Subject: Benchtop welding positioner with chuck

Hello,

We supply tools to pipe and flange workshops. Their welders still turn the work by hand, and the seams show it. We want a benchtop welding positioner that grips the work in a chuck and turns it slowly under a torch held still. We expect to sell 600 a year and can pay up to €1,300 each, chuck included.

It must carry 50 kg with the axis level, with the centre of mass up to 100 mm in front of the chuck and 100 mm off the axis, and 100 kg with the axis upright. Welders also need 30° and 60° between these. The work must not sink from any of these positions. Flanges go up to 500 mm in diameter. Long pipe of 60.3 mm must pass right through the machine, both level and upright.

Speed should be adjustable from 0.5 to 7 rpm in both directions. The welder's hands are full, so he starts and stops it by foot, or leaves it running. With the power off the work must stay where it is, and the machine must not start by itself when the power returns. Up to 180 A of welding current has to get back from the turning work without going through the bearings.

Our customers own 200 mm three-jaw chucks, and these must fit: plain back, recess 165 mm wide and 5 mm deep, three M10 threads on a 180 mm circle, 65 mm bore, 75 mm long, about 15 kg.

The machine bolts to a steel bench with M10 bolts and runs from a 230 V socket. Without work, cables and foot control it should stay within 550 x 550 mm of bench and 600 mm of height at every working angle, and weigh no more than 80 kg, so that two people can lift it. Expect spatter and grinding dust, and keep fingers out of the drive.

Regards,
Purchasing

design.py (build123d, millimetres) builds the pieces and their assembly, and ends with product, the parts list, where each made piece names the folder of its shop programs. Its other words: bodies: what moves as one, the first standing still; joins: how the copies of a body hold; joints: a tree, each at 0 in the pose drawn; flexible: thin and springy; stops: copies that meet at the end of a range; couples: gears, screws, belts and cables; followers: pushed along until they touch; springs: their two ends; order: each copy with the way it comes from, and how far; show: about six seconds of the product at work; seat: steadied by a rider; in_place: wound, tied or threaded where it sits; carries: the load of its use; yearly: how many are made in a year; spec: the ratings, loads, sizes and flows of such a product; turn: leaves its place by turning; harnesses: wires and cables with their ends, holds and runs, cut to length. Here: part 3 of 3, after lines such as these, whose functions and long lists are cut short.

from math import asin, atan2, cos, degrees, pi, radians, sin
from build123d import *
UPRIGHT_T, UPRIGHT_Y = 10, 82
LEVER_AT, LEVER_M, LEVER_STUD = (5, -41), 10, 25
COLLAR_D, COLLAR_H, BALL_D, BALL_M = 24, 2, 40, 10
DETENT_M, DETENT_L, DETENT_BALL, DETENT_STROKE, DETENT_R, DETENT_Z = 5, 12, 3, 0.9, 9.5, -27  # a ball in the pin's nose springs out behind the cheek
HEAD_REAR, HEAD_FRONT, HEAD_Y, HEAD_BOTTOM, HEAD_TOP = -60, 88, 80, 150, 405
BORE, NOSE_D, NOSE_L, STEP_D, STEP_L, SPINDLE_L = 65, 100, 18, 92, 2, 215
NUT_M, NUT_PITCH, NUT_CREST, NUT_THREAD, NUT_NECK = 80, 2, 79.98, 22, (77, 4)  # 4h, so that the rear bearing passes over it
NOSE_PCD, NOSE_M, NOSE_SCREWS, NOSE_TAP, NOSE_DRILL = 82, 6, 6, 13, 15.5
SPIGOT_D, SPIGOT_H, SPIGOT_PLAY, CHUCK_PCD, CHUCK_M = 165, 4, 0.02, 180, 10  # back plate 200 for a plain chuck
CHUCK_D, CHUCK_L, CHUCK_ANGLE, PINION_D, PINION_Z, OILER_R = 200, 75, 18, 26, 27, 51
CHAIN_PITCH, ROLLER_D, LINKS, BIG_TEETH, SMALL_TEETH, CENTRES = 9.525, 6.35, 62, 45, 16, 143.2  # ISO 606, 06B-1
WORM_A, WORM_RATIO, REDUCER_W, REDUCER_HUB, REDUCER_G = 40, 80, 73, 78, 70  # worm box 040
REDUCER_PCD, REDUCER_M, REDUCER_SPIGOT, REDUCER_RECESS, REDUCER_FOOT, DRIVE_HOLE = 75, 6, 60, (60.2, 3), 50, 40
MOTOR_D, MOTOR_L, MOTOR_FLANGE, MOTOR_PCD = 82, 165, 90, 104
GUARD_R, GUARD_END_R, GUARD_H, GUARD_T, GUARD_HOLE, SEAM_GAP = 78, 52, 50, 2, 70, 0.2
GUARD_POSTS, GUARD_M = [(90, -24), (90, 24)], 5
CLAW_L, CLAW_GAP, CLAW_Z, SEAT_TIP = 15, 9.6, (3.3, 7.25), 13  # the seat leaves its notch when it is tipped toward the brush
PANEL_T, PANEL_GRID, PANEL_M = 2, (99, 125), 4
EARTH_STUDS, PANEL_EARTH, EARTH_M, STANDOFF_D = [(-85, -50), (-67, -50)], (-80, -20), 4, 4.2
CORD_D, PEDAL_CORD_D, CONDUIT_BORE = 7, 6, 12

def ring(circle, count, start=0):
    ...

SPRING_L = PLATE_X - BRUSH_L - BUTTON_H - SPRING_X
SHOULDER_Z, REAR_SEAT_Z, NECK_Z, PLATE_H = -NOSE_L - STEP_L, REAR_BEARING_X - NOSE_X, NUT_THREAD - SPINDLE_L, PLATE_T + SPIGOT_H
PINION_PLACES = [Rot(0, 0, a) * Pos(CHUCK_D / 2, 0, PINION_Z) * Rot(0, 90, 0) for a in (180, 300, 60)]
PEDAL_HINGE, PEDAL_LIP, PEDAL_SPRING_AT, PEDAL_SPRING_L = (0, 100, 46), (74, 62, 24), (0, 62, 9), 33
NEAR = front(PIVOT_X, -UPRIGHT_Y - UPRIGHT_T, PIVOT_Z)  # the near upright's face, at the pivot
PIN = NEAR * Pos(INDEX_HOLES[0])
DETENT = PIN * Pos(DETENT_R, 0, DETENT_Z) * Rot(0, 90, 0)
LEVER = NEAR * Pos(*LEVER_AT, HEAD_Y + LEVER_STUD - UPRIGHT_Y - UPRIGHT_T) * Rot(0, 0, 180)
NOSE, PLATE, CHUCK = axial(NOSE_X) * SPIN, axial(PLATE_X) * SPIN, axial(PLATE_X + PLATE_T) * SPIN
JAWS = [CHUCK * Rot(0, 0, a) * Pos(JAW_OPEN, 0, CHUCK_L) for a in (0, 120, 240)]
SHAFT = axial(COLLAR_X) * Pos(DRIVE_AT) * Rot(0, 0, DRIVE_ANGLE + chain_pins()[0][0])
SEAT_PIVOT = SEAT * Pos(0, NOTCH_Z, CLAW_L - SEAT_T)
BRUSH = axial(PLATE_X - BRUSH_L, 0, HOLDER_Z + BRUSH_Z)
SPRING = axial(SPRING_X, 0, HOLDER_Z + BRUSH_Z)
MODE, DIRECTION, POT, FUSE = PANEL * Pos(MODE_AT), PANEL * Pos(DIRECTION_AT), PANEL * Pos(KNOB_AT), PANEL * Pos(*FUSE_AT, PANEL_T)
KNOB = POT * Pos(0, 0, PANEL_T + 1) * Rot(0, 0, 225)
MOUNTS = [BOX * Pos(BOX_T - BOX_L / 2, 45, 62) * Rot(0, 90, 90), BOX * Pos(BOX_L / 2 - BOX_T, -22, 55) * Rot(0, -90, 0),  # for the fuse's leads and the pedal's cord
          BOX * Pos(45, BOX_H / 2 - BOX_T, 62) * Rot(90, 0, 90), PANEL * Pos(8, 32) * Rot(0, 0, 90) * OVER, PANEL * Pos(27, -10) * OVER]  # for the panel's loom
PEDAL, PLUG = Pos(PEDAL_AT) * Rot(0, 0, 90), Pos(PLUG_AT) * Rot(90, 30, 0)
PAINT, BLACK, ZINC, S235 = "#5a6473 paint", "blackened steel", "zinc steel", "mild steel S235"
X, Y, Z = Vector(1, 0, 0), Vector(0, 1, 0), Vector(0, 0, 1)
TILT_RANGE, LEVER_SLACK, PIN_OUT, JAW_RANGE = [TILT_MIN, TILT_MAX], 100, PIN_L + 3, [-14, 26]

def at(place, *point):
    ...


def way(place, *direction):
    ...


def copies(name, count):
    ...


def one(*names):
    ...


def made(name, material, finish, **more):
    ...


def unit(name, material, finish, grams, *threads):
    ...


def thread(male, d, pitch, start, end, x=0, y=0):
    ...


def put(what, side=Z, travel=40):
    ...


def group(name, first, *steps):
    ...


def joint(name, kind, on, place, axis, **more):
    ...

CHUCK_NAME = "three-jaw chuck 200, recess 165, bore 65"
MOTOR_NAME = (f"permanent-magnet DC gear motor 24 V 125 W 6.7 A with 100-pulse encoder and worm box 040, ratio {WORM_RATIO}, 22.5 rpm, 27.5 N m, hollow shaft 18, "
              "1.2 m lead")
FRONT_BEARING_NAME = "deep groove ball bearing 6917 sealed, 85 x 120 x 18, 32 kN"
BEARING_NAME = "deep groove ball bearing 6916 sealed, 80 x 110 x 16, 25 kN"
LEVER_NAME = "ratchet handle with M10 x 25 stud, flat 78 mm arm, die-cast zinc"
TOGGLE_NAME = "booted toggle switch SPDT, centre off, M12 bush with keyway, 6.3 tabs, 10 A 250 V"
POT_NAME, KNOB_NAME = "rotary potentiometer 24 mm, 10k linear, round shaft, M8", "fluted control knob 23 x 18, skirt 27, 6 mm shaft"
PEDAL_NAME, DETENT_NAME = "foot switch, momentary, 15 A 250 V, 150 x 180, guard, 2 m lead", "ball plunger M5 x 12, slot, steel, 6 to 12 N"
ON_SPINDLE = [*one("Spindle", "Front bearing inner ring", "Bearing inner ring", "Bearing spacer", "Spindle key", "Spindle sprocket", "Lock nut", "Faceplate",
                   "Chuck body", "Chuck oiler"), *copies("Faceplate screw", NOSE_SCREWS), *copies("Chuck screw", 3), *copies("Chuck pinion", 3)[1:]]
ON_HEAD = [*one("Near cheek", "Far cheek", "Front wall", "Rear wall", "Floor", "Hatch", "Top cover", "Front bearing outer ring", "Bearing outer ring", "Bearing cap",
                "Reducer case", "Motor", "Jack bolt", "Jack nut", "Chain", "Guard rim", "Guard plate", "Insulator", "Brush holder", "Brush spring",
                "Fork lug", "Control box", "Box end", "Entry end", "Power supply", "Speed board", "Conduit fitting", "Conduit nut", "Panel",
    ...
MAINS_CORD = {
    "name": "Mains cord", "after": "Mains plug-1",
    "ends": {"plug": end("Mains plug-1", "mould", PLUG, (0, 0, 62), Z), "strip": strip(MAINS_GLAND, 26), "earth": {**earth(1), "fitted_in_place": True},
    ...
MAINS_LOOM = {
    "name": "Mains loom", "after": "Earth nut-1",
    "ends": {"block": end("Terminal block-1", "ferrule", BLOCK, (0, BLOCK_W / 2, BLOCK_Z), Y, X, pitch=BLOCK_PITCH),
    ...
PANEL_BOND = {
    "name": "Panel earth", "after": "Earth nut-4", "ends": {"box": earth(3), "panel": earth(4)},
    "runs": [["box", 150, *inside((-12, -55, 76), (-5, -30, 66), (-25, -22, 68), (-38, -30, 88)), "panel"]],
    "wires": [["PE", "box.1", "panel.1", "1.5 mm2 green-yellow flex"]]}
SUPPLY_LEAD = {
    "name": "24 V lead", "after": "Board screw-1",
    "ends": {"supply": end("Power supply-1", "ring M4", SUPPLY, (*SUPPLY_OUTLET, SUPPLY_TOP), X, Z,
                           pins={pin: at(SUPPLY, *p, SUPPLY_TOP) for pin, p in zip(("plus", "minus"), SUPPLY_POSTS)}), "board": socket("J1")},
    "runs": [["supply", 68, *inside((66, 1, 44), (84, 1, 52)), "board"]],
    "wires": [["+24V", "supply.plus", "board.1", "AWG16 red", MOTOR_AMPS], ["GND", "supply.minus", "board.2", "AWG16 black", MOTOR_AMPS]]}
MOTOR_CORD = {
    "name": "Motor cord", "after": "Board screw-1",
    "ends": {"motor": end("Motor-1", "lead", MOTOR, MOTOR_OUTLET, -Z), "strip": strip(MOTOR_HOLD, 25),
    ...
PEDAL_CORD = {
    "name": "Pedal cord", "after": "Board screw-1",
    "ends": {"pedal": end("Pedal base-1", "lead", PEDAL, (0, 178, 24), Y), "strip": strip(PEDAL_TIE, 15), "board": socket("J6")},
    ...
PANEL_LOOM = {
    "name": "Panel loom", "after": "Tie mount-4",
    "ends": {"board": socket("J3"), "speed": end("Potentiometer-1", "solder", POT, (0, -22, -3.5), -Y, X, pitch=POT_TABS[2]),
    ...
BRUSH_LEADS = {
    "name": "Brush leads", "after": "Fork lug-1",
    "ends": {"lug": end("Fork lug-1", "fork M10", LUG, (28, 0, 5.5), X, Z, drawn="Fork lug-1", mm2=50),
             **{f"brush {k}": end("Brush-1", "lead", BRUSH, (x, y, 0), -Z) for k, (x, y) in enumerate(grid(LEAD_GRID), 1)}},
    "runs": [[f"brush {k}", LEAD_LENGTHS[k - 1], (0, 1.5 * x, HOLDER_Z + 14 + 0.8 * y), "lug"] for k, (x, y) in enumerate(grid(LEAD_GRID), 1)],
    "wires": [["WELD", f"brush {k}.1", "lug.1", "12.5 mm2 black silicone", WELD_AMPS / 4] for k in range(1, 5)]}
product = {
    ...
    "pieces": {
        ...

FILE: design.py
        **made("Index pin", "steel C45", BLACK), **made("Bearing cap", S235, BLACK),
        **made("Spindle", "steel C45", BLACK, threads=[thread(True, NUT_M, NUT_PITCH, -SPINDLE_L, NECK_Z)]),
        **made("Bearing spacer", S235, BLACK), **made("Faceplate", S235, BLACK), **made("Spindle sprocket", "steel C45", BLACK),

        **made("Drive shaft", "steel C45", BLACK), **made("Guard rim", "steel DC01", PAINT), **made("Guard plate", "steel DC01", PAINT),
        **made("Insulator", "G10 laminate", "#c4b45a plastic"), **made("Brush holder", "brass CC754S", "nickel"), **made("Spring seat", "steel DC01", ZINC),
        **made("Spring button", "PTFE", "white plastic"), **made("Brush spring", "stainless steel 304", "stainless steel"),
        **made("Control box", "steel DC01", PAINT), **made("Box end", "steel DC01", PAINT), **made("Entry end", "steel DC01", PAINT),
        **made("Panel", "aluminium 5052-H32", "aluminium"), **made("Panel gasket", "foam", "black rubber"), **made("Speed board", "FR4", "green"),
        **{name: {"bought": size, "finish": finish} for name, size, finish in [
            ("Anchor bolt", "ISO4017 M8x16", ZINC), ("Anchor nut", "ISO4032 M8", ZINC), ("Pivot washer", "ISO7089 M20", BLACK), ("Cover washer", "ISO7089 M5", BLACK),
            ("Cover screw", "ISO7045 M5x12", BLACK), ("Cap screw", "ISO4762 M5x12", BLACK), ("Faceplate screw", "ISO4762 M6x20", BLACK),
            ("Chuck screw", "ISO4762 M10x25", BLACK), ("Reducer bolt", "ISO4017 M6x35", ZINC), ("Jack bolt", "ISO4017 M6x25", ZINC), ("Jack nut", "ISO4035 M6", ZINC),
            ("Pivot nut", "ISO4035 M16x1.5", ZINC), ("Insulator nut", "CLINCH M6", ZINC), ("Shaft bolt", "ISO4017 M6x16", ZINC), ("Guard screw", "ISO7045 M5x10", BLACK),
            ("Insulator washer", "ISO7089 M6", BLACK), ("Insulator screw", "ISO4762 M6x16", BLACK), ("Holder screw", "ISO7045 M4x10", ZINC),
            ("Hatch screw", "ISO7045 M5x10", BLACK), ("Box screw", "ISO7045 M6x30", ZINC), ("Standoff", "STANDOFF M3x15", ZINC),
            ("Board screw", "ISO7045 M3x8", ZINC), ("Earth stud", "STUD M4x12", ZINC), ("Earth nut", "ISO4032 M4", ZINC),
            ("Stud nut", "ISO4032 M4", ZINC), ("Panel screw", "ISO7045 M4x10", ZINC), ("Knob screw", "ISO4026 M3x6", BLACK),
            ("Clip stud", "STUD M4x12", ZINC), ("Clip washer", "ISO7089 M4", ZINC), ("Clip nut", "ISO10511 M4", ZINC), ("Clip screw", "ISO7045 M4x16", ZINC),
            ("Block stud", "STUD M3x20", ZINC), ("Block nut", "ISO10511 M3", ZINC)]},
        "Anchor washer": unit("washer 8.4 x 18 x 1.6", "steel", BLACK, 2.5),
        "Ball knob": unit("ball knob DIN 319 C40, M10, black", "phenolic plastic", "polished black plastic", 44, thread(False, BALL_M, 1.5, 0, 18)),
        "Detent body": unit(DETENT_NAME, "mild steel", BLACK, 1.4, thread(True, DETENT_M, 0.8, -DETENT_L, 0)),
        "Detent ball": unit(DETENT_NAME, "hardened steel", "hardened steel", 0.11),
        **{name: unit("shim ring 20 x 28 x 0.5, steel, DIN 988", "steel", "bright steel", 1.2) for name in ("Pivot shim", "Shaft shim")},
        "Lever stud": unit(LEVER_NAME, "steel", BLACK, 35, thread(True, LEVER_M, 1.5, 0, -LEVER_STUD)),
        "Lever handle": unit(LEVER_NAME, "zinc die casting", "black paint", 90),
        "Lever screw": unit(LEVER_NAME, "steel", ZINC, 3),
        "Front bearing outer ring": unit(FRONT_BEARING_NAME, "bearing steel 100Cr6", "ground steel", 330),
        "Front bearing inner ring": unit(FRONT_BEARING_NAME, "bearing steel 100Cr6", "ground steel", 220),
        "Bearing outer ring": unit(BEARING_NAME, "bearing steel 100Cr6", "ground steel", 230),
        "Bearing inner ring": unit(BEARING_NAME, "bearing steel 100Cr6", "ground steel", 150),
        "Spindle key": unit("round-ended key 8 x 7 x 20, DIN 6885 A", "steel C45", "bright steel", 8),
        "Shaft key": unit("round-ended key 6 x 6 x 22, DIN 6885 A", "steel C45", "bright steel", 6),
        "Reducer key": unit("round-ended key 6 x 6 x 63, DIN 6885 A", "steel C45", "bright steel", 17),
        "Lock nut": unit("precision lock nut M80 x 2, 105 x 18, radial screws", "alloy steel 42CrMo4", BLACK, 483, thread(False, NUT_M, NUT_PITCH, 0, 18)),
        "Chuck body": unit(CHUCK_NAME, "cast iron", "steel", 12400, *[thread(False, CHUCK_M, 1.5, 0, 20, p.X, p.Y) for p in ring(CHUCK_PCD, 3, 30)]),
        "Chuck jaw": unit(CHUCK_NAME, "hardened steel", "#8c8f94 steel", 600),
        "Chuck pinion": unit(CHUCK_NAME, "hardened steel", "steel", 100),
        "Chuck oiler": unit(CHUCK_NAME, "brass", "brass", 3),
        "Reducer case": unit(MOTOR_NAME, "aluminium", "aluminium", 1850, *[thread(False, REDUCER_M, 1, 0, 11, p.X, p.Y) for p in ring(REDUCER_PCD, 4, 45)],
                             *[{"male": False, "d": REDUCER_M, "pitch": 1, "from": [WORM_A + p.X, -REDUCER_G, REDUCER_W / 2 + p.Y],
                                "to": [WORM_A + p.X, 10 - REDUCER_G, REDUCER_W / 2 + p.Y]} for p in ring(MOTOR_PCD, 4, 45)]),
        "Reducer output": unit(MOTOR_NAME, "cast iron and bronze", "steel", 310),
        "Motor": unit(MOTOR_NAME, "steel", "#85888a paint", 3100),
        "Motor screw": unit(MOTOR_NAME, "steel", BLACK, 6, thread(True, REDUCER_M, 1, 0, -20)),
        "Drive sprocket": unit(f"sprocket 06B-1, {SMALL_TEETH} teeth, bore 20, keyway 6", "steel C45", "steel", 180),
        "Shaft washer": unit("large washer M6 x 30 x 2", "steel", ZINC, 10),
        "Reducer washer": unit("heavy washer 6.4 x 17 x 3, DIN 7349", "steel", ZINC, 4.6),
        **{f"{name} lock washer": unit("spring lock washer M6, DIN 127 B, 6.1 x 11.8 x 1.6", "spring steel", ZINC, 0.8) for name in ("Shaft", "Reducer")},
        "Chain": unit(f"roller chain 06B-1, simplex, {LINKS} pitches", "steel", "steel", 240),
        "Guard post": unit("male-female hexagon standoff M5 x 50 + 8, 8 across flats, steel", "steel", ZINC, 21,
                           thread(True, GUARD_M, 0.8, 0, -8), thread(False, GUARD_M, 0.8, GUARD_H, GUARD_H - 10)),
        "Brush": unit("copper-graphite brush 25 x 32 x 50 with four leads, 200 A", "copper graphite", "#6e4b40 paint", 230),
        "Fork lug": unit("crimp fork terminal 50 mm2, M10", "copper, tinned", "tin", 15),
        "Box spacer": unit("aluminium round spacer M6 x 15, plain, outside 12", "aluminium", "aluminium", 3.3),
        "Box washer": unit("serrated lock washer DIN 6798 A 6.4", "spring steel", ZINC, 0.3),  # bites through the coat and earths the head
        "Panel nut": unit("square weld nut M4, DIN 928", "mild steel", "steel", 1, thread(False, PANEL_M, 0.7, 0, 3.5)),
        "Panel stud": unit("weld stud M4 x 12, ISO 13918 PT, aluminium", "aluminium 5754", "aluminium", 0.4, thread(True, EARTH_M, 0.7, 0.8, 12)),
        "Power supply": unit("open frame power supply 230 V to 24 V, 10.4 A, 250 W without fan, 127 x 76, with overload and heat cut-out, VH inlet, M4 posts",
                             "FR4", "green", 390),
        "Earth terminal": unit("crimp ring terminal M4, 0.5-1.5 mm2", "copper, tinned", "tin", 0.8),
        "Earth washer": unit("serrated lock washer DIN 6798 A 4.3", "spring steel", ZINC, 0.15),
        "Cable gland": unit("black nylon cable gland M16 x 1.5, 21 across flats, with seal, for 7 mm cord", "PA6", "black plastic", 7, thread(True, 16, 1.5, 0, -8)),
        **{name: {**unit(f"nylon P-clip {d} mm, 10 wide, M4, black", "PA6", "black plastic", 0.7), "flexible": True}
           for name, d in (("Cord clip", CORD_D), ("Pedal cord clip", PEDAL_CORD_D))},
        "Clip spacer": unit("aluminium round spacer M4 x 6, plain, outside 10", "aluminium", "aluminium", 1),
        "Terminal block": unit("screw terminal block, 2 poles, 2.5 mm2, 450 V, 24 A, M3 fixing hole", "PA6 V0", "white plastic", 6),
        "Tie mount": unit("self-adhesive cable tie mount 19 x 19, acrylic pad, for ties to 3.6 mm, 85 C", "PA6 V0", "white plastic", 0.8),
        "Gland nut": unit("gland locknut M16 x 1.5", "PA6", "black plastic", 1.3, thread(False, 16, 1.5, 0, 5)),
        "Conduit fitting": unit("conduit gland M20 x 1.5 for corrugated conduit 16", "zinc", ZINC, 35, thread(True, 20, 1.5, 0, -8)),
        "Conduit nut": unit("gland locknut M20 x 1.5", "steel", ZINC, 6, thread(False, 20, 1.5, 0, 4)),
        **{f"{name} switch": unit(TOGGLE_NAME, "thermoset plastic", "black plastic", 22, thread(True, 12, 1, 0, 9)) for name in ("Mode", "Direction")},
        **{f"{name} lever": unit(TOGGLE_NAME, "brass", "black rubber", 5) for name in ("Mode", "Direction")},
        "Switch boot": unit("sealing boot with nut for toggle switch M12", "brass nut in a moulded cover", "black rubber", 4, thread(False, 12, 1, 0, 7.5)),
        "Potentiometer": unit(POT_NAME, "steel", ZINC, 20, thread(True, 8, 0.75, 0, 7)),
        "Potentiometer shaft": unit(POT_NAME, "aluminium", "aluminium", 2),  # cut to length
        "Potentiometer nut": unit("panel nut M8 x 0.75", "brass", "nickel", 1.5, thread(False, 8, 0.75, 0, 2.5)),
        "Knob": unit(KNOB_NAME, "bakelite", "black plastic", 9, {"male": False, "d": 3, "pitch": 0.5, "from": [-3, 0, 11], "to": [-10, 0, 11]}),
        "Knob cap": unit(KNOB_NAME, "aluminium", "polished aluminium", 0.3),
        "Fuse holder": unit("panel fuse holder M12 with fuse 5 x 20, 5 A slow, 250 V, 4.8 tabs", "bakelite", "black plastic", 8, thread(True, 12, 1, 0, -10)),
        "Fuse holder nut": unit("panel nut M12 x 1", "PA6", "black plastic", 0.5, thread(False, 12, 1, 0, 3)),
        "Pedal base": unit(PEDAL_NAME, "aluminium", "#9a9ca0 paint", 500),
        "Pedal hood": unit(PEDAL_NAME, "aluminium", "#f08c14 paint", 500),
        "Pedal spring": unit(PEDAL_NAME, "spring steel", ZINC, 4),
        "Pedal treadle": unit(PEDAL_NAME, "aluminium", "#9a9ca0 paint", 130),
        "Mains plug": unit("moulded earthed plug CEE 7/7 on a 2 m cord H05RN-F of 3 x 1 mm2, 250 V 10 A", "PVC", "black plastic", 190),
    },
    "bodies": {
        "frame": one("Base"),  # pedal and plug lie free on their cables, not fast to the stand
        "tilt": ON_HEAD,  # the chain runs and the motor's rotor turns; the fork lug lies free on the brush's leads
        "spindle": ON_SPINDLE,
        "drive": [*one("Drive shaft", "Drive sprocket", "Reducer output", "Shaft key", "Reducer key"),
                  *[c for n in ("shim", "washer", "lock washer", "bolt") for c in copies(f"Shaft {n}", 2)]],
        "pin": one("Index pin", "Ball knob", "Detent body"), "detent": one("Detent ball"), "lever": one("Lever stud", "Lever screw"), "handle": one("Lever handle"),
        "key": one("Chuck pinion"), **{f"jaw {k}": [f"Chuck jaw-{k}"] for k in (1, 2, 3)}, "brush": ["Brush-1", "Spring button-2"],
        "seat": one("Spring seat", "Spring button"), "mode": one("Mode lever"), "direction": one("Direction lever"),
        "speed": one("Potentiometer shaft", "Knob", "Knob cap", "Knob screw"), "treadle": one("Pedal treadle"),
    },
    "joins": [
        *[[f"{side} upright-1", other, "weld"] for side in ("Near", "Far") for other in ["Base-1", *copies("Cross tube", 2)]],  # MIG stitches, beads not drawn
        *[[f"{side} cheek-1", other, "weld"] for side in ("Near", "Far") for other in one("Front wall", "Rear wall", "Floor")],  # MIG
        ["Stop block-1", "Near cheek-1", "weld"], ["Stop block-2", "Far cheek-1", "weld"],  # MIG, on the three sides that don't land
        ["Guard rim-1", "Guard plate-1", "weld"], *[[c, "Control box-1", "weld"] for c in one("Box end", "Entry end")],  # TIG
        ["Panel gasket-1", "Panel-1", "glue"], ["Detent body-1", "Index pin-1", "glue"],  # self-adhesive; threadlocker
        *[[c, "Control box-1", "weld"] for c in copies("Panel nut", 6)], ["Panel stud-1", "Panel-1", "weld"],  # projection and stud welds
        *[[c, "Top cover-1", "press"] for c in copies("Insulator nut", 2)],
        *[[c, "Spindle-1", "press"] for c in one("Front bearing inner ring", "Bearing inner ring")],
        *[[c, "Control box-1", "press"] for c in copies("Standoff", 8) + copies("Earth stud", 3) + copies("Clip stud", 2) + one("Block stud")],
        *[[c, wall, "glue"] for c, wall in zip(copies("Tie mount", 5), one("Entry end", "Box end", "Control box", "Panel", "Panel"))],  # acrylic pads, on degreased faces
    ],
    "joints": [
        joint("lever", "screw", "frame", LEVER, -Y, pitch=1.5, range=[0, 360 * (UPRIGHT_T + UPRIGHT_Y - HEAD_Y) / 1.5], comes_out=True),
        joint("handle", "hinge", "lever", LEVER, -Y, holds_by=one("Lever handle", "Lever stud")),  # reset on its ratchet, it clamps clear of the box at any tilt
        joint("tilt", "hinge", "frame", NEAR, -Y, range=TILT_RANGE, after={"lever": LEVER_SLACK, "pin": PIN_OUT}, holds_by=one("Index pin", "Near upright")),
        joint("pin", "slide", "tilt", PIN, -Y, range=[0, PIN_OUT], comes_out=True, holds_by=one("Detent ball", "Near cheek")),
        joint("detent", "slide", "pin", DETENT, -X, range=[0, DETENT_STROKE]),
        joint("drive", "hinge", "tilt", SHAFT, X, holds_by=one("Reducer output", "Reducer case")),  # its worm locks itself
        joint("spindle", "hinge", "tilt", NOSE, X),
        joint("key", "hinge", "spindle", CHUCK * PINION_PLACES[0], way(CHUCK, -1, 0, 0)),
        *[joint(f"jaw {k}", "slide", "spindle", p, way(p, 1, 0, 0), range=JAW_RANGE, holds_by=[f"Chuck jaw-{k}", "Chuck body-1"]) for k, p in enumerate(JAWS, 1)],
        joint("brush", "slide", "tilt", BRUSH, X, range=[-12, 0]),  # pushed back by hand; it also feeds forward by 21 as it wears
        joint("seat", "hinge", "tilt", SEAT_PIVOT, Y, range=[0, SEAT_TIP], holds_by=one("Spring seat", "Brush holder")),
        *[joint(name, "hinge", "tilt", p * Pos(0, 0, 7), X, range=[-13, 13]) for name, p in (("mode", MODE), ("direction", DIRECTION))],
        joint("speed", "hinge", "tilt", POT, Y, range=[0, 270]),
        joint("treadle", "hinge", "frame", PEDAL * Pos(PEDAL_HINGE), -X, range=[0, 12]),
    ],
    "stops": [{"joint": "tilt", "at": TILT_RANGE[0], "between": one("Stop block", "Near upright")},
              {"joint": "tilt", "at": TILT_RANGE[1], "between": one("Rear wall", "Far upright")},
              {"joint": "lever", "at": 0, "between": one("Lever stud", "Near cheek")},
              {"joint": "pin", "at": 0, "between": one("Index pin", "Near upright")},
              {"joint": "brush", "at": 0, "between": one("Brush", "Faceplate")}],
    "couples": [{"follows": "spindle", "drive": "drive", "ratio": SMALL_TEETH / BIG_TEETH, "between": one("Spindle sprocket", "Drive sprocket"), "belt": "Chain-1"}],
    "followers": [{"joint": "detent", "between": one("Detent ball", "Near cheek", "Near upright"), "toward": -1}],
    "springs": [{"copy": "Brush spring-1", "from": ["seat", SPRING.position], "to": ["brush", at(SPRING, 0, 0, SPRING_L)]},
                {"copy": "Pedal spring-1", "from": ["frame", at(PEDAL, *PEDAL_SPRING_AT)], "to": ["treadle", at(PEDAL, *PEDAL_SPRING_AT) + PEDAL_SPRING_L * Z]}],
    "harnesses": [MAINS_CORD, MAINS_LOOM, PANEL_BOND, SUPPLY_LEAD, MOTOR_CORD, PEDAL_CORD, PANEL_LOOM, BRUSH_LEADS],
    "order": [
        {"put": one("Base")}, put("Far upright-1"), put(copies("Cross tube", 2), Z, 300), put("Near upright-1", -Y),
        group("head", one("Far cheek"), put("Floor-1", -Y), put("Front wall-1", X), put("Rear wall-1", -X), put("Near cheek-1", -Y),
              put("Stop block-1", -Y), put("Stop block-2", Y)),
        # The bare housing is hung first; a socket reaches the locknuts through its floor
        put("@head", Z, 250), put("Pivot washer-1", -Y), put("Pivot shim-1", -Y), put("Pivot shim-2", -Y), put("Pivot bolt-1", -Y, 50),
        put("Pivot washer-2", Y), put("Pivot shim-3", Y), put("Pivot bolt-2", Y, 50),
        *[{"put": [c], "path": [s * 30 * Y, -100 * Z, -150 * X]} for c, s in zip(copies("Pivot nut", 2), (1, -1))],
        # The plunger is set with the pin home, so that its ball stands just clear of the cheek's hole
        group("pin", one("Index pin"), put("Ball knob-1", -Y)), put("@pin", -Y), {"put": one("Detent body", "Detent ball"), "path": [-30 * X, 30 * Y, -60 * Z]},
        put("Hatch-1", -Z), put(copies("Hatch screw", 2), -Z), put(one("Lever stud", "Lever handle", "Lever screw"), -Y),
        group("spindle", one("Spindle"), put(one("Front bearing outer ring", "Front bearing inner ring"), -X, 200)),
        put("@spindle", X, 230), put("Bearing cap-1", X), put(copies("Cap screw", 4), X),
        put("Bearing spacer-1", -X, 200), put(one("Bearing outer ring", "Bearing inner ring"), -X, 80),
        {"put": one("Spindle key"), "path": [way(NOSE, 6, 0, 0), -60 * X]}, put("Spindle sprocket-1", -X, 60), put("Lock nut-1", -X),
        # The chuck's screws lie ready in the faceplate; each is turned to the top and tightened over the open housing
        group("plate", one("Faceplate"), put(copies("Chuck screw", 3), -X)), put("@plate", X), put(copies("Faceplate screw", NOSE_SCREWS), X),
        put([*one("Chuck body", "Chuck oiler"), *copies("Chuck jaw", 3), *copies("Chuck pinion", 3)], X),
        group("jack", one("Jack bolt"), put("Jack nut-1", -Y)), put("@jack", Y),
        group("gearmotor", one("Reducer case", "Reducer output", "Motor") + copies("Motor screw", 4),
              group("shaft", one("Drive shaft"), put("Reducer key-1", way(SHAFT, 1, 0, 0))), put("@shaft", -X, 90),
              put("Shaft washer-1", X), put("Shaft lock washer-1", X), put("Shaft bolt-1", X)),
        {"put": ["@gearmotor"], "path": [50 * X, 150 * Y]},
        put(copies("Reducer washer", 4), -X), put(copies("Reducer lock washer", 4), -X), put(copies("Reducer bolt", 4), -X, 60),
        *[put(c, -X) for c in copies("Shaft shim", 2)], {"put": one("Shaft key"), "path": [way(SHAFT, 4, 0, 0), -60 * X]},
        put("Drive sprocket-1", -X), put("Shaft washer-2", -X), put("Shaft lock washer-2", -X), put("Shaft bolt-2", -X),
        # The jack bolt sets the chain and holds it while the reducer's bolts get 9 N m: three by socket, the one behind the upper run by open spanner
        {"put": one("Chain"), "in_place": "wound"},
        put(copies("Guard post", 2), -X, 70), group("guard", one("Guard plate"), put("Guard rim-1", X)), put("@guard", -X, 60), put(copies("Guard screw", 2), -X),
        group("cover", one("Top cover"), put(copies("Insulator nut", 2), -Z)), put("@cover", Z, 70), put(copies("Cover washer", 4)), put(copies("Cover screw", 4)),
        group("return", one("Brush holder"), put("Insulator-1", -Z), put(copies("Holder screw", 2), -Z),
              {**put("Spring seat-1", -X), "turn": {"at": SEAT_PIVOT.position, "axis": Y, "angle": SEAT_TIP}},
              put("Spring button-1", X, 100), put("Brush spring-1", X, 100), put("Spring button-2", X, 100), put("Brush-1", X, 60), put("Fork lug-1", -X)),
        put("@return", Z, 60), put(copies("Insulator washer", 2), Z, 50), put(copies("Insulator screw", 2), Z, 60),
        group("box", one("Control box"), *[{"put": copies("Panel nut", 6)[k::2], "path": [5 * Y, s * 30 * Z, -40 * Y]} for k, s in enumerate((1, -1))],
              put("Box end-1", X), put("Entry end-1", -X),
              put(copies("Standoff", 8) + copies("Earth stud", 2) + one("Clip stud", "Block stud"), Y), put(["Earth stud-3", "Clip stud-2"], -Z),
              put("Terminal block-1", -Y, 110), put("Block nut-1", -Y, 110),
              put([*copies("Cable gland", 2), "Conduit fitting-1"], -X), put([*copies("Gland nut", 2), "Conduit nut-1"], X, 15),
              *[{"put": [c], "path": [way(p, 0, 0, 20), -80 * Y]} for c, p in zip(copies("Tie mount", 3), MOUNTS)],
              put(copies("Box washer", 4), -Y, 110), put(copies("Box screw", 4), -Y, 140), put(copies("Box spacer", 4), Y)),
        # The mains is wired in the empty box; each clip is screwed down once its cord lies in place
        put("@box", -Y, 80), put("Mains plug-1"), *[put(f"Earth {name}-{k}", -Y, 110) for k in (1, 2) for name in ("terminal", "washer", "nut")],
        put(one("Pedal base", "Pedal hood", "Pedal spring", "Pedal treadle")),
        {"put": one("Power supply", "Speed board"), "path": [-5 * Y, -3 * X, -95 * Y]}, put(copies("Board screw", 8), -Y, 100),
        *[put(c, -Y, 110) for c in one("Cord clip", "Clip washer", "Clip nut")],
        *[{"put": [c], "path": [20 * Z, -60 * Y]} for c in ("Pedal cord clip-1", "Clip washer-2", "Clip nut-2")],
        put(copies("Clip spacer", 2), Y), put(["Cord clip-2", "Cord clip-3"], Y), put(["Clip washer-3", "Clip washer-4"], Y), put(copies("Clip screw", 2), Y),
        group("panel", one("Panel"), put("Panel stud-1", Y), put("Stud nut-1", Y), *[put(f"Earth {name}-4", Y) for name in ("terminal", "washer", "nut")],
              put(one("Mode switch", "Mode lever"), Y), put(one("Direction switch", "Direction lever"), Y), put(copies("Switch boot", 2), -Y),
              put(one("Potentiometer", "Potentiometer shaft"), Y), put("Potentiometer nut-1", -Y), put(one("Knob", "Knob cap"), -Y),
              put("Knob screw-1", way(KNOB, -1, 0, 0), 15), put("Fuse holder-1", -Y), put("Fuse holder nut-1", Y), put("Panel gasket-1", Y),
              put(["Tie mount-4", "Tie mount-5"], Y)),
        # Held in front of the box, the panel gets its earth first, then the fuse's leads and the loom's plug
        *[{"put": [f"Earth {name}-3"], "path": [20 * Z, -60 * Y]} for name in ("terminal", "washer", "nut")],
        put("@panel", -Y), put(copies("Panel screw", 6), -Y),
        put(copies("Anchor washer", 2)), put(copies("Anchor bolt", 2)),
        put(["Anchor washer-3", "Anchor washer-4"], -Z), put(copies("Anchor nut", 2), -Z),  # these two bolts are only parked in the base until it is bolted down
    ],
    "show": [{"move": {"lever": LEVER_SLACK}, "seconds": 0.3}, {"move": {"pin": PIN_OUT}, "seconds": 0.3}, {"move": {"tilt": 90}, "seconds": 1.2},
             {"move": {"pin": 0}, "seconds": 0.3}, {"move": {"lever": 0, "handle": 70}, "seconds": 0.3},
             {"move": {"key": 2160, "jaw 1": 12, "jaw 2": 12, "jaw 3": 12}, "seconds": 0.8},
             {"move": {"mode": -13, "direction": -13, "speed": 200, "treadle": 12}, "seconds": 0.5},
             {"move": {"drive": 405}, "seconds": 3, "steady": True}],
    "carries": [{"on": copies("Chuck jaw", 3), "newtons": 540}],  # with the spindle level; upright it carries 1080
    "spec": {"volts": 230, "watts": 180, "grams": 71000,
             "mates": [["Faceplate-1", "back plate 200"], ["Chuck body-1", "plain chuck 200"]],
             "work": [{"drive": "drive", "by": "motor", "out": "spindle", "travel": 128, "newtons": 60000, "rated": 27500}],
             "loads": [{"on": "Chuck body-1", "newtons": 540, "way": -Z, "at": at(CHUCK, 0, 0, CHUCK_L + 100)},
                       {"on": "Chuck body-1", "newtons": 1080, "way": -X, "at": at(CHUCK, 0, 0, CHUCK_L)}, {"joint": "spindle", "newton_metres": 60}]},
}
